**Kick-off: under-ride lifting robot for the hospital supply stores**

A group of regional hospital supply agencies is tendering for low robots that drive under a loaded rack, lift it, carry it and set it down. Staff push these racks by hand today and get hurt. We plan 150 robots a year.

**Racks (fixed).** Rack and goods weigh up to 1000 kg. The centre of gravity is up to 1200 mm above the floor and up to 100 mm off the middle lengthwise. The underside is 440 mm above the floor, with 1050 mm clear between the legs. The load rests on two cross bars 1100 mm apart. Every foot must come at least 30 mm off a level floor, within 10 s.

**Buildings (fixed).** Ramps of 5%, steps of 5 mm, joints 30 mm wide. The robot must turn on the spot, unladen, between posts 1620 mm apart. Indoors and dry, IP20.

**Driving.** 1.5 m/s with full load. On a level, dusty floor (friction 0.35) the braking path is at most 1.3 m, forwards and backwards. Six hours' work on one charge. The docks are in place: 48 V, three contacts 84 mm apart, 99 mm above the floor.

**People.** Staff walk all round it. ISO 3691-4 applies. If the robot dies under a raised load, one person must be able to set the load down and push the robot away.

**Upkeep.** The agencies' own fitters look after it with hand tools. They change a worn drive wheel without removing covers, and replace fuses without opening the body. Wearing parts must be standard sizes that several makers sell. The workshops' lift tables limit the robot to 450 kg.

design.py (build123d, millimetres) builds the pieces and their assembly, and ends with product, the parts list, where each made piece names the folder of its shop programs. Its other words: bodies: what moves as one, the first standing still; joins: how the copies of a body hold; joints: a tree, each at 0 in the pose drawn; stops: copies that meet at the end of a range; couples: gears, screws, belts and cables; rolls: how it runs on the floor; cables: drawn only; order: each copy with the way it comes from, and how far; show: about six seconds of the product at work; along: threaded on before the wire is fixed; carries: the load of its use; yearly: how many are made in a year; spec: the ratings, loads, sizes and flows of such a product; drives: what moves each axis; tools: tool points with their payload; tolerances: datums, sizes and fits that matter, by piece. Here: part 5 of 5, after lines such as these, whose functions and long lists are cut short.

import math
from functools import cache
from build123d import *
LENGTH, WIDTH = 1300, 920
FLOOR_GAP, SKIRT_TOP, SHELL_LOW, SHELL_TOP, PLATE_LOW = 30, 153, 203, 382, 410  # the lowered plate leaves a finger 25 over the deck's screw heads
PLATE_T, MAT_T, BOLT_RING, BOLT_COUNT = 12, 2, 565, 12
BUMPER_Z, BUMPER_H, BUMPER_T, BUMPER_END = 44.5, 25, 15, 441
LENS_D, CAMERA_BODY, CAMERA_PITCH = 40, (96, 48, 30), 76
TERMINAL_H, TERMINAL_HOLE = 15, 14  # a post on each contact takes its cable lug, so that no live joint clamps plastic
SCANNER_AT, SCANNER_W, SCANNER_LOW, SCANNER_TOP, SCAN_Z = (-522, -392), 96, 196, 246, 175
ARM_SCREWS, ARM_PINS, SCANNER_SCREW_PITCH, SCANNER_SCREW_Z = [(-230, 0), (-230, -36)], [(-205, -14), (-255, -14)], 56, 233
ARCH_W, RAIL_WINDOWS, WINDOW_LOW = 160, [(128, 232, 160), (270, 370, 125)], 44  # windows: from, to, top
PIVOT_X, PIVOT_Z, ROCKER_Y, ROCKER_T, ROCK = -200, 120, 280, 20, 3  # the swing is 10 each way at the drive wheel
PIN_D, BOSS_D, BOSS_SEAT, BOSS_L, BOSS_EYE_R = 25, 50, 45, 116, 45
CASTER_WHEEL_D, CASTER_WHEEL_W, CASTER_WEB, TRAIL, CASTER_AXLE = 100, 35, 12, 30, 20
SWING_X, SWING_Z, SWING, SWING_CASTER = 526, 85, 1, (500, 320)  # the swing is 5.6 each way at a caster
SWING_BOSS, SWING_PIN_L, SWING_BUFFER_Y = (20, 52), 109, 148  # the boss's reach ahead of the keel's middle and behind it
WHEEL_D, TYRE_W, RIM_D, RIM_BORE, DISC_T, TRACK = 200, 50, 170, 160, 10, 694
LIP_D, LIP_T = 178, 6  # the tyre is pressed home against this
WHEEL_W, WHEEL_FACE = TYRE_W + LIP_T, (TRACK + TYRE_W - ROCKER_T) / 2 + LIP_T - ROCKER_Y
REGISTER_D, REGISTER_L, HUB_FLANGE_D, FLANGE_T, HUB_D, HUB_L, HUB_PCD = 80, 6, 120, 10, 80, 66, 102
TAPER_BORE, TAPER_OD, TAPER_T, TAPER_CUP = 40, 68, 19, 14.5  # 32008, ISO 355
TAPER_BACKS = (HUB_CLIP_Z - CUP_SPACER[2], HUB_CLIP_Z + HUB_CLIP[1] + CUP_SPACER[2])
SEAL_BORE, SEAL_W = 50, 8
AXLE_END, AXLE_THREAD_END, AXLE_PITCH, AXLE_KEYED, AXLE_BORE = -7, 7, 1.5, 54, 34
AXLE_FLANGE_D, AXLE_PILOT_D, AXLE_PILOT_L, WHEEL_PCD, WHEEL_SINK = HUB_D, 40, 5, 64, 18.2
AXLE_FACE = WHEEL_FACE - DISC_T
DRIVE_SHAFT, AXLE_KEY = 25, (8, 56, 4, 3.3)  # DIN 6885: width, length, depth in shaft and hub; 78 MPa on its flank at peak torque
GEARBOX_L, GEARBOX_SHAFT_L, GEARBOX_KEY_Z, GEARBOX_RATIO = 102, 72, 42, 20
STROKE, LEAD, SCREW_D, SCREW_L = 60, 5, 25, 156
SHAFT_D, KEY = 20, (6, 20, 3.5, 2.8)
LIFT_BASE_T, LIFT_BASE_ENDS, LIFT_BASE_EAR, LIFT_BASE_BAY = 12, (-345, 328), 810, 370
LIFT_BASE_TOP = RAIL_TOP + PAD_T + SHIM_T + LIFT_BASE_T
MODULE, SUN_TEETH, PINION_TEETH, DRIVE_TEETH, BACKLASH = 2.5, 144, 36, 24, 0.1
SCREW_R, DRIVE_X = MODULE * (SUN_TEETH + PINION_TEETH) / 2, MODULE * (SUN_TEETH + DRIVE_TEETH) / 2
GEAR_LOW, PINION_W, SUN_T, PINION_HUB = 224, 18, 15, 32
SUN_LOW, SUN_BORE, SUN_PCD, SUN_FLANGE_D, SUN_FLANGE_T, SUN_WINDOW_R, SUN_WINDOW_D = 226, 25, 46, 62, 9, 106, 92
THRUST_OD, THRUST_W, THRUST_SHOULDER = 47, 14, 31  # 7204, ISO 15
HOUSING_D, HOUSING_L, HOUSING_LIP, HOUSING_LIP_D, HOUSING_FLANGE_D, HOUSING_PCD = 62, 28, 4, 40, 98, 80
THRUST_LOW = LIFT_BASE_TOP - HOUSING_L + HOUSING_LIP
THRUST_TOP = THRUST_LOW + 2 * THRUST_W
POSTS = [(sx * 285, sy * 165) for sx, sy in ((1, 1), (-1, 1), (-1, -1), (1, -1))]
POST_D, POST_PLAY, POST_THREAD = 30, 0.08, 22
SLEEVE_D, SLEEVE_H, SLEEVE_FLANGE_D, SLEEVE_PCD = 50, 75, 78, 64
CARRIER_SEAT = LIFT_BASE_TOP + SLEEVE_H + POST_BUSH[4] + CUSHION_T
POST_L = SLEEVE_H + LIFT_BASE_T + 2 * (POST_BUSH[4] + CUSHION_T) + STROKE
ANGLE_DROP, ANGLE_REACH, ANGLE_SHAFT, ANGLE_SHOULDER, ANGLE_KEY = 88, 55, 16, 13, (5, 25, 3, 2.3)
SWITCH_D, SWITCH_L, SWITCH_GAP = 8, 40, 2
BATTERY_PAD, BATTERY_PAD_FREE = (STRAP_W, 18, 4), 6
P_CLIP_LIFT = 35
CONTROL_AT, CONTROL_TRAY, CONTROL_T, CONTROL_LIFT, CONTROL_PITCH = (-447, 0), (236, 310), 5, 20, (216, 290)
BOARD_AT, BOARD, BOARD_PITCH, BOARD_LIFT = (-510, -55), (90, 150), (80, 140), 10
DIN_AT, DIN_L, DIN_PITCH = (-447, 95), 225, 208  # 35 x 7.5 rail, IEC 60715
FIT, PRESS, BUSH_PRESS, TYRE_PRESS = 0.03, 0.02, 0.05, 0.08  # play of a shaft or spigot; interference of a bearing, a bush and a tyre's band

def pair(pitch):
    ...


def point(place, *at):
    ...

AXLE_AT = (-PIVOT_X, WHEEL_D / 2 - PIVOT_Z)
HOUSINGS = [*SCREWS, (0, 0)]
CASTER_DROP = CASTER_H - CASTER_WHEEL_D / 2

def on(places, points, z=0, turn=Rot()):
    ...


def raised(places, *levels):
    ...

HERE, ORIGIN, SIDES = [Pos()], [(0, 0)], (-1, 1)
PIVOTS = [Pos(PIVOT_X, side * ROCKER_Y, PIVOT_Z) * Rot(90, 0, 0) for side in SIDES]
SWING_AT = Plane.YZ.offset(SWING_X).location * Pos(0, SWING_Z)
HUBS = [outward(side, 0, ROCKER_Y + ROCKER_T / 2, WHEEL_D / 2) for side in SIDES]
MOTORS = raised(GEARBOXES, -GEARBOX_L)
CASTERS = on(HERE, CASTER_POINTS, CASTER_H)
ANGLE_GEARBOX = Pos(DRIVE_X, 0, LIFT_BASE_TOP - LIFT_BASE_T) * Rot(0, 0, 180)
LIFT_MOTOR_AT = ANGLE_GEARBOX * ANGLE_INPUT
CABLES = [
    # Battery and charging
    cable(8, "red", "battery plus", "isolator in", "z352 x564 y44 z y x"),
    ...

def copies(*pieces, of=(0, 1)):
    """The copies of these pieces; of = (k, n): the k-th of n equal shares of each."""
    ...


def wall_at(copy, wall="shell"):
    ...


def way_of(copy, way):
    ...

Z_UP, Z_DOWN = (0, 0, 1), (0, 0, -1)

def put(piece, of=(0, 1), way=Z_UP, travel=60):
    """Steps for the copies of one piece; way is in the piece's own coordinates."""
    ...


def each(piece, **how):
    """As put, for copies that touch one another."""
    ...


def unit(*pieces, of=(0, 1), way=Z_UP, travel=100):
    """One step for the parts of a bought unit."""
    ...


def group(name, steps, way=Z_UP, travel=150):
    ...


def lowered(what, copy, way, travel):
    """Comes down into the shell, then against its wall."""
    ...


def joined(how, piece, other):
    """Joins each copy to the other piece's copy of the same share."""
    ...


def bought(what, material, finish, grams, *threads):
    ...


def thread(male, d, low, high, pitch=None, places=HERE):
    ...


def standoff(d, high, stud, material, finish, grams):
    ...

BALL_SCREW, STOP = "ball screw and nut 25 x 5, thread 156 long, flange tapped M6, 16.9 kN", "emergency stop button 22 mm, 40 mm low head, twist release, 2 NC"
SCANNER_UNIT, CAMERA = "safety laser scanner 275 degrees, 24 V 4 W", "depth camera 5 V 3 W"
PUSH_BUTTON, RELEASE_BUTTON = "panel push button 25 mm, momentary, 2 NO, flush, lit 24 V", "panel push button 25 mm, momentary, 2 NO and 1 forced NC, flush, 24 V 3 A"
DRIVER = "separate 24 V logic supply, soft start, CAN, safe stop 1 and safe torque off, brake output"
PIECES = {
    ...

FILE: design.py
    "Drive pinion washer": bought("shaft end washer 5.3 x 25 x 2", "steel", "zinc steel", 7),
    "Shell washer": bought("thick washer DIN 7349 M8, 8.4 x 21 x 4", "steel", "zinc steel", 9.2),
    **dict.fromkeys(("Contact washer", "Terminal washer"), {"bought": "ISO7089 M6"}),
    "Lift base washer": {"bought": "ISO7089 M12"},
    "P-clip band": bought("P-clip 9 mm, band 12 wide, rubber-lined steel, M5", "zinc steel", "zinc steel", 5.2),
    "P-clip liner": {**bought("P-clip 9 mm, band 12 wide, rubber-lined steel, M5", "rubber", "black rubber", 1.0), "flexible": True},
    "Hole plug": bought("hole plug 20 mm, flat head 24, panel 0.8 to 3.2", "PA6", "black plastic", 1.3),
    "Tray washer": bought("thick washer DIN 7349 M5, 5.3 x 15 x 2", "steel", "zinc steel", 2.4),
    "Clip nut": {"bought": "CLINCH M4"},
    **{name: {"bought": f"DIN137 M{d}", "finish": "blackened steel"} for name, d in (("Light guide washer", 4), ("Camera washer", 4), ("Pocket washer", 5))},
    "Battery pad": bought(f"self-adhesive foam pad {BATTERY_PAD[0]} x {BATTERY_PAD[1]} x {BATTERY_PAD_FREE}", "foam", "black rubber", 1),
    "Proximity switch": bought("inductive proximity switch M8 x 1, 24 V, range 6 mm on all metals", "stainless steel 304", "chrome", 14, thread(True, SWITCH_D, 0, -SWITCH_L, 1)),
    "Switch nut": bought("sensor lock nut M8 x 1", "brass", "chrome", 3, thread(False, SWITCH_D, 0, 4, 1)),
    "Bumper": bought("rubber safety edge 25 x 15, self-adhesive, 8k2, made to length", "rubber EPDM", "#2b2b2c rubber", 480),
    "Waist spacer": standoff(8, SHELL_LOW - SKIRT_TOP, 14, "steel", "zinc steel", 55),
    "Tray standoff": standoff(5, CONTROL_LIFT, 8, "brass", "nickel", 8),
    "P-clip standoff": standoff(5, P_CLIP_LIFT, 8, "steel", "zinc steel", 14),
    "Terminal post": standoff(6, TERMINAL_H, 10, "brass", "nickel", 10),
    "Board standoff": standoff(3, BOARD_LIFT, 6, "brass", "nickel", 2),
    "Push button": bought(PUSH_BUTTON, "stainless steel 304", "#e4e4e6 paint", 42, thread(True, 25, 0, -16, 1)),
    "Push button nut": bought(PUSH_BUTTON, "brass", "nickel", 9, thread(False, 25, 0, 4, 1)),
    "Brake release button": bought(RELEASE_BUTTON, "stainless steel 304", "#e4e4e6 paint", 42, thread(True, 25, 0, -16, 1)),
    "Brake release nut": bought(RELEASE_BUTTON, "brass", "nickel", 9, thread(False, 25, 0, 4, 1)),
    "Stop legend": bought("yellow legend disc 60 for a 22 mm stop button", "PVC", "#d6c410 plastic", 3),
    "Emergency stop body": bought(STOP, "PA6", "black plastic", 14, thread(True, 22, -0.5, -13, 1.5)),
    "Emergency stop head": bought(STOP, "PA6", "#d0161b plastic", 14),
    "Emergency stop contacts": bought(STOP, "PA6", "grey plastic", 28),
    "Emergency stop nut": bought(STOP, "PA6", "grey plastic", 4, thread(False, 22, 0, 6, 1.5)),
    "Antenna": bought("self-adhesive Wi-Fi antenna 2.4 and 5 GHz", "ABS", "black plastic", 12),
    "Battery isolator": bought("battery isolator switch 48 V 150 A, with auxiliary contact that is closed only when off, panel mount", "PA6-GF30", "#b3201b plastic", 140, thread(True, 30, 0, -20, 1.5)),
    "Charging socket": bought("manual charging socket 48 V 40 A, touch-proof, with pilot contact, panel mount", "PA6-GF30", "black plastic", 90, thread(True, 30, 0, -20, 1.5)),
    "Socket cap": bought("rubber cap for the charging socket", "rubber EPDM", "black rubber", 7),
    "Panel nut": bought("panel nut M30 x 1.5", "PA6-GF30", "black plastic", 4, thread(False, 30, 0, 5, 1.5)),
    "Safety scanner": bought(SCANNER_UNIT, "aluminium", "#c79a12 paint", 480,
                             thread(False, 5, 0, 10, places=on([Plane.YZ.offset(-SCANNER_W / 2).location * Pos(0, SCANNER_SCREW_Z - SCAN_Z)], pair(SCANNER_SCREW_PITCH)))),
    "Scanner window": bought(SCANNER_UNIT, "PC", "#1b1b1d plastic", 190),
    "Camera": bought(CAMERA, "aluminium", "#1b1b1d paint", 150, thread(False, 4, 0, -8, places=on(HERE, pair(CAMERA_PITCH)))),
    "Camera lens": bought(CAMERA, "glass", "#4c4c50 plastic", 25),
    "Battery": bought("lithium iron phosphate battery pack 48 V 40 Ah, with BMS protection, thermistor and on/off button input", "steel case", "#23262b paint", 22000),
    "Wheel driver": bought(f"servo driver 48 V, 30 A, 75 A peak, {DRIVER}", "aluminium", "#35507a paint", 620),
    "Lift driver": bought(f"servo driver 48 V, 15 A, 35 A peak, {DRIVER}, dynamic brake when unpowered", "aluminium", "#35507a paint", 560),
    "Contactor": bought("DC contactor 48 V 150 A, coil 24 V 2 W with suppressor, and mirror contact", "PA6-GF30", "black plastic", 330),
    "Main fuse": bought("fuse box 58 V with 100 A main fuse, two 50 A charging fuses and 10 A logic fuse", "PA6-GF30", "#b3201b plastic", 145),
    "Reserve battery": bought("DC buffer module 24 V, 2 A, with its own cells, charger, protection and fuse", "ABS", "grey plastic", 480),
    "Brake chopper": bought("braking chopper 48 V, on at 56 V, with 0.7 ohm resistor and thermal cut-out, 5 kJ a stop", "aluminium", "aluminium", 700),
    "Distribution block": bought("two-pole distribution block 48 V 160 A, with four outlets behind 40 A blade fuses", "PA6", "grey plastic", 260),
    "Converter": bought("DC/DC converter 48 V to 24 V, 8 A, 200 W", "aluminium", "aluminium", 650),
    "Speaker": bought("voice speaker module 24 V 5 W", "ABS", "black plastic", 160),
    "Computer": bought("fanless navigation computer 24 V 25 W, with inertial sensor", "aluminium", "#3a3d42 paint", 1100),
    "DIN rail": bought(f"DIN rail 35 x 7.5, {DIN_L} long", "steel", "zinc steel", 77),
    "Safety controller": bought("two-channel safety controller 24 V 7 W, with two-axis safe speed monitor and delayed outputs, DIN rail clip", "PC", "#e0c010 plastic", 470),
    "Ethernet switch": bought("Ethernet switch 24 V 3 W, DIN rail clip", "steel case", "#2f4f3f paint", 220),
    "Wireless client": bought("Wi-Fi client 24 V 4 W with external antennas, DIN rail clip", "steel case", "grey paint", 240),
    "Terminal block": bought("24 V terminal block with electronic breakers that reset at switch-on, DIN rail clip", "PA6", "#d9772b plastic", 150),
}

HAND = ("left", "right")
CORNERS = ("front left", "front right", "rear left", "rear right")
SCREW_NAMES = [f"screw {k + 1}" for k in range(4)]
DIN_PIECES = ("Safety controller", "Ethernet switch", "Wireless client", "Terminal block")

BODIES = {"chassis": ["Base plate-1"]}
for k, hand in enumerate(HAND):
    BODIES[f"{hand} rocker"] = copies("Rocker arm", "Rocker boss", "Caster pad", "Wheel housing", "Wheel circlip", "Cup spacer", "Wheel bearing outer ring", "Wheel seal", "Housing screw, thread lock", "Gearbox screw, thread lock",
                                      "Drive gearbox", "Drive motor", "Drive brake", "Drive encoder", "Drive motor screw, thread lock", of=(k, 2)) + copies("Pivot bush", of=(k, 3)) + copies("Caster plate", "Caster screw, thread lock", of=(k, 4))
    BODIES[f"{hand} wheel"] = copies("Wheel axle", "Wheel bearing inner ring", "Axle lock nut", "Wheel centre", "Tyre", "Wheel screw, thread lock", "Drive gearbox output", "Axle key", of=(k, 2))
    BODIES[f"{hand} rotor"] = copies("Drive rotor", "Drive gearbox input", of=(k, 2)) + copies("Hub clamp screw", of=(k, 3))
BODIES["swing axle"] = copies("Swing keel", "Swing boss", "Swing plate") + copies("Pivot bush", of=(2, 3)) + copies("Caster plate", "Caster screw, thread lock", of=(1, 2))
for k, corner in enumerate(CORNERS):
    BODIES[f"{corner} swivel"] = copies("Caster fork", of=(k, 4))
    BODIES[f"{corner} caster"] = copies("Caster wheel", of=(k, 4))  # a caster's two wheels turn each by itself; here they are one body
    BODIES[SCREW_NAMES[k]] = copies("Ball screw", "Screw pinion", "Screw key", of=(k, 4)) + copies("Screw bearing inner ring", "Screw lock nut", of=(k, 5))
BODIES["sun"] = copies("Sun wheel", "Sun spindle", "Sun screw, thread lock") + copies("Screw bearing inner ring", "Screw lock nut", of=(4, 5))
BODIES["lift pinion"] = copies("Lift gearbox output", "Drive pinion", "Drive pinion key", "Drive pinion washer", "Drive pinion screw, thread lock")
BODIES["lift rotor"] = copies("Lift rotor", "Lift gearbox input") + copies("Hub clamp screw", of=(2, 3))
BODIES["lift"] = copies("Carrier plate", "Carrier drum", "Lower beam", "Upper beam", "Carrier ring", "Ball nut", "Ball nut screw", "Guide post", "Lift buffer", "Stop washer", "Post screw, thread lock", "Lift plate", "Plate screw", "Plate mat")


def hinge(name, parent, at, axis, **more):
    return {"name": name, "type": "hinge", "on": parent, "moves": name, "at": list(at), "axis": list(axis), **more}


ACROSS = (0, -1, 0)  # a wheel that turns about this rolls forward
JOINTS = [
    # The stop buttons, push buttons and isolator move as sold, and have no joints here
    # The rockers and the swing axle swing only as the floor rises or falls under their wheels.
    *(hinge(f"{hand} rocker", "chassis", pivot.position, ACROSS, range=[-ROCK, ROCK], holds_by="load") for hand, pivot in zip(HAND, PIVOTS)),
    hinge("swing axle", "chassis", SWING_AT.position, (1, 0, 0), range=[-SWING, SWING], holds_by="load"),
    *(hinge(f"{hand} {part}", f"{hand} rocker", place.position, ACROSS) for part, places in (("wheel", raised(HUBS, WHEEL_FACE - LIP_T - TYRE_W / 2)), ("rotor", MOTORS)) for hand, place in zip(HAND, places)),
    *(hinge(f"{corner} swivel", parent, caster.position, Z_UP) for corner, caster, parent in zip(CORNERS, CASTERS, ("left rocker", "right rocker", "swing axle", "swing axle"))),
    *(hinge(f"{corner} caster", f"{corner} swivel", point(caster, TRAIL, 0, -CASTER_DROP), ACROSS) for corner, caster in zip(CORNERS, CASTERS)),
    {"name": "lift", "type": "slide", "on": "chassis", "moves": "lift", "at": [0, 0, CARRIER_SEAT], "axis": list(Z_UP), "range": [0, STROKE]},
    *(hinge(name, "chassis", (x, y, THRUST_TOP), Z_UP) for name, (x, y) in zip([*SCREW_NAMES, "sun"], HOUSINGS)),
    hinge("lift pinion", "chassis", ANGLE_GEARBOX.position, Z_UP),
    hinge("lift rotor", "chassis", LIFT_MOTOR_AT.position, ACROSS),
]

COUPLES = [
    *({"follows": f"{hand} rotor", "drive": f"{hand} wheel", "ratio": GEARBOX_RATIO, "between": copies("Drive gearbox input", "Drive gearbox output", of=(k, 2)), "unit": True} for k, hand in enumerate(HAND)),
    *({"follows": name, "drive": "lift", "ratio": -360 / LEAD, "between": copies("Ball screw", "Ball nut", of=(k, 4)), "unit": True} for k, name in enumerate(SCREW_NAMES)),
    # The power runs the other way, from the rotor to the nuts, and the sun wheel meshes with all four pinions, not with the first alone
    {"follows": "sun", "drive": "screw 1", "ratio": -PINION_TEETH / SUN_TEETH, "between": ["Sun wheel-1", "Screw pinion-1"]},
    {"follows": "lift pinion", "drive": "sun", "ratio": -SUN_TEETH / DRIVE_TEETH, "between": ["Drive pinion-1", "Sun wheel-1"]},
    {"follows": "lift rotor", "drive": "lift pinion", "ratio": GEARBOX_RATIO, "between": ["Lift gearbox input-1", "Lift gearbox output-1"], "unit": True},
]

RAILS = copies("Front rail", "Rear rail")
JOINS = [
    # Frame, rockers, swing axle and carrier: MAG fillet welds; only the carrier's ring has a bevel weld to the drum, ground flush outside
    *(join for piece in ("Front rail", "Rear rail", "Cross web", "Pivot rib", "Pivot lug", "Axle web", "Caster guard", "Tube post", "Pillar", "Battery tray", "Buffer seat") for join in joined("weld", piece, "Base plate")),
    *([web, RAILS[2 * (k // 2) + side], "weld"] for k, web in enumerate(copies("Cross web")) for side in (0, 1)),
    *([pad, RAILS[k % 4], "weld"] for k, pad in enumerate(copies("Rail pad"))),
    *joined("weld", "Pivot rib", "Front rail"), *joined("weld", "Pivot rib", "Pivot lug"), *joined("weld", "Tube post", "Key tube"),
    *([web, rail, "weld"] for web in copies("Axle web") for rail in RAILS[2:]), *([seat, RAILS[2 + k % 2], "weld"] for k, seat in enumerate(copies("Buffer seat"))),
    *joined("weld", "Rocker boss", "Rocker arm"), *joined("weld", "Caster pad", "Rocker arm"), *joined("weld", "Swing boss", "Swing keel"), *joined("weld", "Swing plate", "Swing keel"),
    *joined("weld", "Carrier drum", "Carrier plate"), *joined("weld", "Carrier ring", "Carrier drum"), ["Upper beam-1", "Lower beam-1", "weld"],
    *([beam, other, "weld"] for beam in copies("Lower beam", "Upper beam") for other in copies("Carrier drum", "Carrier ring")),
    # Wheel boxes, skirt and shell: TIG, ground flush outside; the light shelves are welded from below
    *joined("weld", "Wheel cheek", "Wheel hood"),
    ["Front skirt-1", "Rear skirt-1", "weld"], ["Ledge-1", "Front skirt-1", "weld"], ["Ledge-1", "Rear skirt-1", "weld"],
    *joined("weld", "Waist wall", "Ledge"), ["Waist wall-1", "Waist wall-2", "weld"], ["Front shell-1", "Rear shell-1", "weld"],
    *([copy, "Front shell-1", "weld"] for copy in copies("Soffit", "Shell rim")), ["Soffit-1", "Rear shell-1", "weld"], ["Shell rim-2", "Rear shell-1", "weld"],
    *([copy, wall_at(copy), "weld"] for copy in copies("Deck lug", "Stop cup", "Light shelf", "Panel tab")),
    *([bush, copies("Rocker boss", "Swing boss")[k // 2], "press"] for k, bush in enumerate(copies("Pivot bush"))), *joined("press", "Guide bush", "Guide sleeve"), *joined("press", "Tyre", "Wheel centre"),
    *joined("press", "Wheel bearing outer ring", "Wheel housing"), *joined("press", "Wheel bearing inner ring", "Wheel axle"), *joined("press", "Wheel seal", "Wheel housing"),
    *joined("press", "Screw bearing outer ring", "Bearing housing"), *joined("press", "Socket cap", "Charging socket"),
    *joined("press", "Scanner arm pin", "Scanner arm"), *([pin, "Lift base-1", "press"] for pin in copies("Scanner arm pin", "Lift base pin")), *([pin, pad, "press"] for pin, pad in zip(copies("Lift base pin"), copies("Rail pad", of=(1, 2)))),
    *([buffer, f"Guide post-{k % 4 + 1}", "press"] for k, buffer in enumerate(copies("Lift buffer"))),
    *([nut, wall_at(nut, "skirt"), "press"] for nut in copies("Clip nut")),
    *([trim, plate, "clamp"] for trim, plate in zip(copies("Edge trim"), [web for web in copies("Cross web") for _ in range(4)] + [rail for rail in copies("Rear rail") for _ in RAIL_WINDOWS])),
    *joined("clamp", "Drive gearbox input", "Drive rotor"), *joined("clamp", "Lift gearbox input", "Lift rotor"),
    # Self-adhesive backs and acrylic tape, drawn without a thickness
    ["Bumper-1", "Front skirt-1", "glue"], ["Bumper-2", "Rear skirt-1", "glue"], ["Plate mat-1", "Lift plate-1", "glue"], *joined("glue", "Battery pad", "Battery"),
    ["Side window-1", "Front shell-1", "glue"], ["Deck window-1", "Front deck-1", "glue"], ["Antenna-1", "Side window-1", "glue"], ["Antenna-2", "Deck window-1", "glue"],
    *([copy, "DIN rail-1", "snap"] for copy in copies(*DIN_PIECES)), ["Hole plug-1", "Rear skirt-1", "snap"], *joined("snap", "Grommet", "Axle web"),
]


def caster_steps(k):
    return [*unit("Caster plate", "Caster fork", "Caster wheel", of=(k, 4), way=Z_DOWN), *put("Caster screw, thread lock", (k, 4))]


def rocker_steps(k):
    share, out, inward = (k, 2), (0, SIDES[k], 0), (0, -SIDES[k], 0)
    hub = [*put("Wheel housing", share), *put("Wheel circlip", share, Z_DOWN), *put("Cup spacer", share, Z_DOWN),
           *(step for n in (2 * k, 2 * k + 1) for step in unit("Wheel bearing outer ring", "Wheel bearing inner ring", of=(n, 4))),
           *put("Wheel seal", share), *put("Wheel axle", share, travel=100), *put("Axle lock nut", share, Z_DOWN)]
    drive = [*unit("Drive gearbox", "Drive gearbox output", "Drive gearbox input", of=share), *put("Axle key", share),
             *unit("Drive motor", "Drive rotor", "Drive brake", "Drive encoder", of=share, way=Z_DOWN), *put("Drive motor screw, thread lock", share, travel=120), *put("Hub clamp screw", (k, 3))]
    return [*put("Rocker arm", share), *put("Rocker boss", share, Z_DOWN, 120), *put("Caster pad", share, Z_DOWN), *put("Pivot bush", (k, 3)),
            *group(f"{HAND[k]} hub", hub, out), *put("Housing screw, thread lock", share), *group(f"{HAND[k]} drive", drive, inward), *put("Gearbox screw, thread lock", share),
            *group(f"{HAND[k]} drive wheel", [*put("Wheel centre", share), *put("Tyre", share, Z_DOWN)], out), *put("Wheel screw, thread lock", share), *caster_steps(k)]


def housing_steps(k):
    return [*put("Bearing housing", (k, 5)), *(step for n in (2 * k, 2 * k + 1) for step in unit("Screw bearing outer ring", "Screw bearing inner ring", of=(n, 10))), *put("Housing circlip", (k, 5))]


def switch_steps(k):
    return [*put("Proximity switch", (k, 3), Z_DOWN), *put("Switch nut", (k, 3))]


def scanner_steps(k):
    share = (k, 2)
    head = [*unit("Safety scanner", "Scanner window", of=share), *put("Scanner cradle", share, Z_DOWN), *put("Scanner screw", share), *put("Jack screw, thread lock", share)]
    steps = [*put("Scanner arm", share), *group(f"scanner head {k + 1}", head, way_of(f"Scanner cradle-{k + 1}", Z_UP)), *put("Cradle screw, thread lock", share, travel=120)]
    return [{"group": f"scanner {k + 1}", "steps": steps}, {"put": [f"@scanner {k + 1}"], "path": [[0, 0, 60], [0, 120 * SIDES[k], 0], [0, 0, 200]]}]  # in under the carrier's beam


def screw_steps(k):
    share = (k, 4)
    return [*unit("Ball screw", "Ball nut", of=share), *put("Screw key", share, travel=15), *put("Screw pinion", share, Z_DOWN, 90)]


def light_steps(k):
    steps = [*put("Light guide", (k, 4)), *put("Light board", (k, 4), Z_DOWN), *put("Light board screw", (k, 4))]
    return [{"group": f"light {k + 1}", "steps": steps}, lowered(f"@light {k + 1}", f"Light guide-{k + 1}", (-1, 0, 0), 200)]


SWING_STEPS = [*put("Swing keel"), *put("Swing boss", way=Z_DOWN, travel=80), *put("Swing plate"), *put("Pivot bush", (2, 3)), *caster_steps(2), *caster_steps(3)]
LIFT_DRIVE_STEPS = [*unit("Lift gearbox", "Lift gearbox output", "Lift gearbox input"), *put("Drive pinion key"),
                    *unit("Lift motor", "Lift rotor", "Lift brake", "Lift encoder", way=Z_DOWN), *put("Lift motor screw", travel=100), *put("Hub clamp screw", (2, 3))]
CARRIER_STEPS = [*put("Carrier plate"), *put("Carrier drum"), *put("Lower beam", way=(0, 1, 0), travel=120), *put("Upper beam", way=(0, 1, 0), travel=120), *put("Carrier ring")]
LIFT_STEPS = [
    *put("Lift base"), *(step for k in range(5) for step in group(f"bearing unit {k + 1}", housing_steps(k))), *put("Bearing housing screw"),
    *(step for k in range(4) for step in group(f"guide {k + 1}", [*put("Guide sleeve", (k, 4)), *put("Guide bush", (k, 4))])), *put("Guide sleeve screw", travel=90),
    *group("lift drive", LIFT_DRIVE_STEPS, Z_DOWN), *put("Lift gearbox screw"), *put("Drive pinion"), *put("Drive pinion washer"), *put("Drive pinion screw, thread lock"),
    *put("Sun spindle", travel=80), *put("Sun wheel"), *put("Sun screw, thread lock"),
    # Each screw goes in by itself, its pinion meshed in sight and its nut set to a gauge; the posts stand in their bushes, and so find their own places on the carrier.
    *(step for k in range(4) for step in group(f"screw unit {k + 1}", screw_steps(k))), *put("Screw lock nut", way=Z_DOWN),
    *(step for k in range(4) for step in group(f"post {k + 1}", [*put("Guide post", (k, 4)), *put("Lift buffer", (k, 8))], travel=180)),
    *group("carrier", CARRIER_STEPS), *put("Ball nut screw", travel=130), *put("Post screw, thread lock", (0, 2), travel=130),
    *put("Lift buffer", (1, 2), Z_DOWN), *put("Stop washer"), *put("Post screw, thread lock", (1, 2)), *put("Buffer cup", (1, 3)), *put("Rocker buffer", (1, 3))]
CONTROL_STEPS = [
    *put("Control tray"), *put("DIN rail"), *put("DIN rail screw"), *(step for piece in DIN_PIECES for step in put(piece)),
    *put("Board standoff"), *put("Interface board"), *put("Board screw"), *put("Computer"), *put("Computer screw")]
CHARGING_STEPS = [
    *put("Charging block"), *(step for k in range(3) for step in group(f"contact {k + 1}", [*put("Charging contact", (k, 3)), *put("Terminal post", (k, 3))], (1, 0, 0), 60)),
    *put("Contact washer"), *put("Contact screw"), *put("Charging bracket", way=(-1, 0, 0)), *put("Block screw"), *put("Terminal washer"), *put("Terminal screw")]
SKIRT_STEPS = [
    *put("Ledge"), *put("Front skirt", way=Z_DOWN, travel=130), *put("Rear skirt", way=(0.6, 0.8, 0), travel=400), *each("Waist wall"), *put("Clip nut", travel=20),
    *put("Bumper", way=(-1, 0, 0), travel=250), *put("Bumper clip"), *put("Clip screw")]
SHELL_STEPS = [
    *put("Front shell"), *put("Rear shell", way=(0.6, 0.8, 0), travel=400), *put("Soffit", way=Z_DOWN), *(lowered(tab, tab, Z_DOWN, 30) for tab in copies("Panel tab")), *put("Light shelf", way=(-1, 0, 0)), *put("Stop cup", way=Z_DOWN),
    *put("Deck lug"), *each("Shell rim"),
    *(step for k in range(4) for step in light_steps(k)),
    *put("Light guide washer"), *put("Light guide screw"), *put("Side window", way=Z_DOWN, travel=140), *put("Antenna", (0, 2), Z_DOWN),
    *put("Stop legend"), *(step for k in range(2) for step in unit("Emergency stop body", "Emergency stop head", of=(k, 2))), *put("Emergency stop nut"), *put("Emergency stop contacts", way=Z_DOWN),
    *put("Main fuse", travel=200), *put("Reserve battery", travel=200), *put("Tail unit screw", travel=200), *put("Distribution block", travel=200), *put("Distribution block screw", travel=200),
    *put("Battery isolator"), *put("Charging socket"), *put("Panel nut"), *put("Socket cap"), *put("Brake release button"), *put("Brake release nut"),
    *group("button panel", [*put("Button plate"), *put("Push button"), *put("Push button nut")], (0, -1, 0)), *put("Panel screw", (2, 5)),
    *put("Fuse door"), *put("Panel screw", (3, 5)), *put("Panel screw", (4, 5))]

# Each weldment is coated before anything is fitted to it; the cables go in before the skirt, and are plugged into each cover as it comes. Neither has a step here
ORDER = [
    *put("Base plate"), *put("Pillar", travel=160), *put("Caster guard"),
    *(step for piece in ("Front rail", "Rear rail", "Cross web", "Axle web", "Pivot lug", "Pivot rib", "Tube post") for step in put(piece, way=(0, 1, 0), travel=160)), *put("Key tube", travel=270),
    *(step for piece in ("Buffer seat", "Battery tray", "Rail pad") for step in put(piece, travel=160)),
    *(step for k in (0, 2) for step in [*put("Buffer cup", (k, 3)), *put("Rocker buffer", (k, 3))]), *put("Edge trim", travel=20), *put("Grommet", travel=14),
    *(step for k, hand in enumerate(HAND) for step in group(f"{hand} bogie", rocker_steps(k), travel=220)), *group("rear axle", SWING_STEPS, travel=160),
    *put("Pivot pin", travel=170), *put("Swing pin", travel=120), *({"put": [copy], "path": [[0, 0, -8], [40 * v for v in way_of(copy, Z_UP)]]} for copy in copies("Keeper")), *put("Keeper screw, thread lock"),
    *(step for piece in ("Lift driver", "Wheel driver", "Contactor", "Brake chopper", "Converter", "Speaker", "Unit screw", "Tray washer", "Tray standoff", "P-clip standoff") for step in put(piece, travel=170)),
    *(step for k in range(4) for step in unit("P-clip band", "P-clip liner", of=(k, 4))), *put("P-clip screw", travel=170),
    *group("controls", CONTROL_STEPS), *put("Control tray screw", travel=130),
    *group("front camera", [*put("Camera pocket"), *unit("Camera", "Camera lens", way=Z_DOWN), *put("Camera washer"), *put("Camera screw")]), *put("Pocket washer", travel=120), *put("Pocket screw", travel=120),
    *group("charging point", CHARGING_STEPS, (1, 0, 0), 60), *put("Charging bracket screw", travel=120),
    *put("Pad shim"), *group("lift unit", LIFT_STEPS, travel=200), *put("Lift base washer"), *put("Lift base screw, thread lock"), *put("Lift base pin"), *put("Cable tray", way=(0, 1, 0), travel=100), *put("Cable tray screw", travel=50),
    *(step for k, hand in enumerate(HAND) for step in group(f"{hand} wheel box", [*put("Wheel hood", (k, 2)), *put("Wheel cheek", (k, 2), Z_DOWN)], travel=200)), *put("Hood screw", travel=200),
    *group("lift switches", [*put("Switch bracket"), *switch_steps(0), *switch_steps(1), *switch_steps(2)], (-1, 0, 0), 80), *put("Switch bracket screw"),
    *put("Battery", travel=300), *put("Battery pad"), *put("Battery strap", travel=320), *put("Strap screw", travel=320),
    *group("skirt", SKIRT_STEPS, travel=400), *put("Waist spacer"), *put("Hole plug"),
    *(step for k in range(2) for step in scanner_steps(k)), *put("Scanner arm screw"), *put("Scanner arm pin"),
    *group("upper shell", SHELL_STEPS, travel=230), *put("Shell washer", travel=200), *put("Shell screw", travel=200),
    *put("Scanner hatch", way=(-0.6, -0.8, 0)), *put("Panel screw", (0, 5)), *put("Panel screw", (1, 5)),
    *group("front cover", [*put("Front deck"), *put("Deck window", way=Z_DOWN), *put("Antenna", (1, 2), Z_DOWN)]), *put("Rear deck"), *put("Deck screw"),
    *put("Lift plate"), *put("Plate screw"), *put("Plate mat"),
]


def fits(*features):
    """Each: the radius of a face, or 0 for a plain bore, its level and its grade. Seats and seal lands are finished to Ra 0.8."""
    return {"general": "ISO 2768-mK", "features": [{"at": [0, radius, z], "size": grade, "ra": 0.8} for radius, z, grade in features]}


def bores(places, z):
    return {"general": "ISO 2768-mK", "features": [{"at": [x, y, z], "size": "H7", "position": 0.1} for x, y in places]}


TOLERANCES = {
    "Wheel housing": fits((0, TAPER_BACKS[1] + TAPER_CUP / 2, "JS7"), ((REGISTER_D - FIT) / 2, -REGISTER_L / 2, "js7")),
    "Wheel axle": fits(((TAPER_BORE + PRESS) / 2, TAPER_BACKS[1], "h7"), (DRIVE_SHAFT / 2, AXLE_KEYED / 2, "H7"), (SEAL_BORE / 2, HUB_L - SEAL_W / 2, "h9"), ((AXLE_PILOT_D - FIT) / 2, AXLE_FACE + AXLE_PILOT_L / 2, "js7")),
    "Wheel centre": fits(((RIM_D + TYRE_PRESS) / 2, -WHEEL_W / 2, "js7"), (0, -DISC_T / 2, "H7")),
    "Rocker arm": bores([(0, 0), AXLE_AT], 0),
    "Swing keel": bores([(0, 0)], 0),
    **dict.fromkeys(("Rocker boss", "Swing boss"), fits((0, 0, "H7"), ((BOSS_SEAT - FIT) / 2, 0, "js7"))),
    **dict.fromkeys(("Pivot pin", "Swing pin"), fits(((PIN_D - FIT) / 2, -SWING_PIN_L / 2, "js6"))),
    "Lift base": bores([*HOUSINGS, *POSTS, (DRIVE_X, 0)], -LIFT_BASE_T / 2),
    "Bearing housing": fits((0, THRUST_LOW + THRUST_W - LIFT_BASE_TOP, "H7"), ((HOUSING_D - FIT) / 2, -LIFT_BASE_T / 2, "js7")),
    "Guide sleeve": fits((0, SLEEVE_H / 2, "H7"), ((SLEEVE_D - FIT) / 2, -LIFT_BASE_T / 2, "js7")),
    "Guide post": fits(((POST_D - POST_PLAY) / 2, -POST_L / 2, "js6")),
    "Sun spindle": fits((SHAFT_D / 2, THRUST_TOP - THRUST_W / 2 - SUN_LOW, "h7"), ((SUN_BORE - FIT) / 2, SUN_T / 2, "js7")),
    "Sun wheel": fits((0, SUN_T / 2, "H7")),
    "Screw pinion": fits((SHAFT_D / 2, -PINION_W / 2, "H7")),
    "Drive pinion": fits((ANGLE_SHAFT / 2, -PINION_W / 2, "H7")),
    "together": [["Lift base", "Rail pad"], ["Lift base", "Scanner arm"]],  # the pins' holes are reamed through both, once these are lined up and screwed down
}

product = {
    "name": "Under-ride lifting warehouse robot, 1000 kg",
    "yearly": 150,
    "pieces": PIECES,
    "bodies": BODIES,
    "joins": JOINS,
    "joints": JOINTS,
    "couples": COUPLES,
    "stops": [
        *({"joint": f"{hand} rocker", "at": angle, "between": [f"Rocker arm-{k + 1}", f"Rocker buffer-{2 * n + k + 1}"]} for k, hand in enumerate(HAND) for n, angle in enumerate((-ROCK, ROCK))),
        *({"joint": "swing axle", "at": angle, "between": ["Swing keel-1", buffer]} for angle, buffer in zip((SWING, -SWING), copies("Rocker buffer", of=(2, 3)))),
        # All four posts have their buffers; the first post's are named
        {"joint": "lift", "at": 0, "between": ["Lift buffer-1", "Guide bush-1"]},
        {"joint": "lift", "at": STROKE, "between": ["Lift buffer-5", "Guide bush-2"]},
    ],
    "drives": [
        *({"joint": f"{hand} wheel", "by": copies("Drive motor", "Drive rotor", of=(k, 2)), "rated": 57, "peak": 140, "speed": 860, "brake": True} for k, hand in enumerate(HAND)),
        # Motor and gearing could give 36 kN; the lift's driver limits its current to these forces.
        {"joint": "lift", "by": ["Lift motor-1", "Lift rotor-1"], "rated": 15000, "peak": 20000, "speed": 8.3, "brake": True},
    ],
    "tools": [{"on": "Plate mat-1", "at": [0, 0, PLATE_LOW + PLATE_T + MAT_T], "payload_kg": 1000}],
    "carries": [{"on": ["Plate mat-1"], "newtons": 9810}],
    "rolls": {"along": [-1, 0, 0], "wheels": [*([f"{hand} wheel", f"Tyre-{k + 1}"] for k, hand in enumerate(HAND)), *([f"{corner} caster", *copies("Caster wheel", of=(k, 4))] for k, corner in enumerate(CORNERS))]},
    # Rails
    #   48 V, 100 A fuse: 40 Ah battery, isolator, fuse, contactors K1 and K2 in series, distribution block; 16 mm2. 6 mm2 pairs go on to the three drivers and the braking chopper, each behind a 40 A slow fuse at the side door.
    #     The chopper lies on the drivers' side of K1 and K2, and burns what a stop (1.6 kJ) or a lowered load (0.6 kJ) returns when the battery is full, cold or cut off.
    #     The power button's second contact goes to the battery's on/off input: a press wakes the pack; a long press lets the computer shut down, and then the pack switches off.
    #   48 V charging, 40 A, each behind its 50 A fuse and the isolator: the contacts in the tail through K3, and the manual socket.
    #   24 V, 8 A: converter, fed through a 10 A fuse ahead of K1; terminals with electronic breakers feed computer, safety controller, switch, Wi-Fi client, interface board, the reserve battery and the drivers' logic, so that encoders and CAN stay alive in every stop.
    #   24 V reserve, 2 A: it reaches the two release buttons only through the isolator's auxiliary contact, so only while the robot is switched off; diodes in the brakes part it from the drivers' outputs.
    #     The button in the tail frees both wheel brakes, a pole each, for as long as it is held. The one on the right side frees the lift's brake: the load then sinks against the driver's dynamic brake, or is wound down with a key.
    #   3.3 V, 1 A: on the interface board. 5 V for the camera comes from the computer's USB port.
    # Loads
    #   Wheel motors, 26 A rated and 65 A peak: wheel drivers (30 A, 75 A); lift motor, 11 A and 30 A: lift driver (15 A, 35 A). Orange cables, which also carry each brake's 24 V from its driver.
    #   Encoders: green cables to the same drivers. The drivers hang on the computer's CAN bus (purple), as do the battery and the interface board.
    #   Corner lights, the power and start buttons with their lamps, the three proximity switches, speaker and the request to charge: interface board.
    #     Their leads end in JST XH plugs, with 24 V on pin 1, the return on the last pin and any input between them; the board's CAN lead alone ends in a JST PH plug.
    #   Scanners' data, the safety controller's state and Wi-Fi: Ethernet (grey). There are no fans.
    # Safety circuit (yellow), ISO 3691-4
    #   The second output of each wheel encoder gives the safety controller speed and direction. It picks the scanners' fields by them, allows the short rack and dock fields only under 0.3 m/s, and trips on overspeed.
    #   The fields are sized for 0.5 m/s2, which the tyres still give down a dusty 5 % ramp (0.35) with the load at its worst; a tripped field is held for the whole time of such a stop, whatever the wheels report.
    #   A scanner trips safe stop 1: the motors brake at 1.2 m/s2, or at 0.7 down a ramp, and only at standstill is torque taken off and do the brakes close. K1 and K2 stay shut, and the robot drives on when the field is free.
    #   A stop button or a safety edge does the same, then drops K1 and K2, and needs the reset button. The spring brakes stop a moving robot only if that ramp or the supply fails.
    #   The safety controller feeds the coils of K1, K2 and K3, and reads each one's mirror contact: one that hasn't opened holds torque off, bars the reset and is reported.
    #   It closes K3 only at standstill, with torque off, while the dock's signal is on the pilot contact and the interface board asks for it; torque stays off until K3 is seen open. The manual socket's pilot holds torque off while a plug is in.
    #   The NC contacts of both release buttons lie in series on one of its inputs: a button that is stuck bars the start.
    "cables": CABLES,
    "tolerances": TOLERANCES,
    "order": ORDER,
    "show": [{"move": {"roll": 400}, "seconds": 1.2}, {"light": True, "move": {"lift": STROKE}, "seconds": 2}, {"move": {"roll": 900}, "seconds": 1.5}, {"move": {"lift": 0}, "seconds": 2}],
    "spec": {"size": [LENGTH + 2 * BUMPER_T, 952, PLATE_LOW + PLATE_T + MAT_T], "grams": 350000, "volts": 48, "watts": 300, "run_hours": 6, "ip": 20},
}
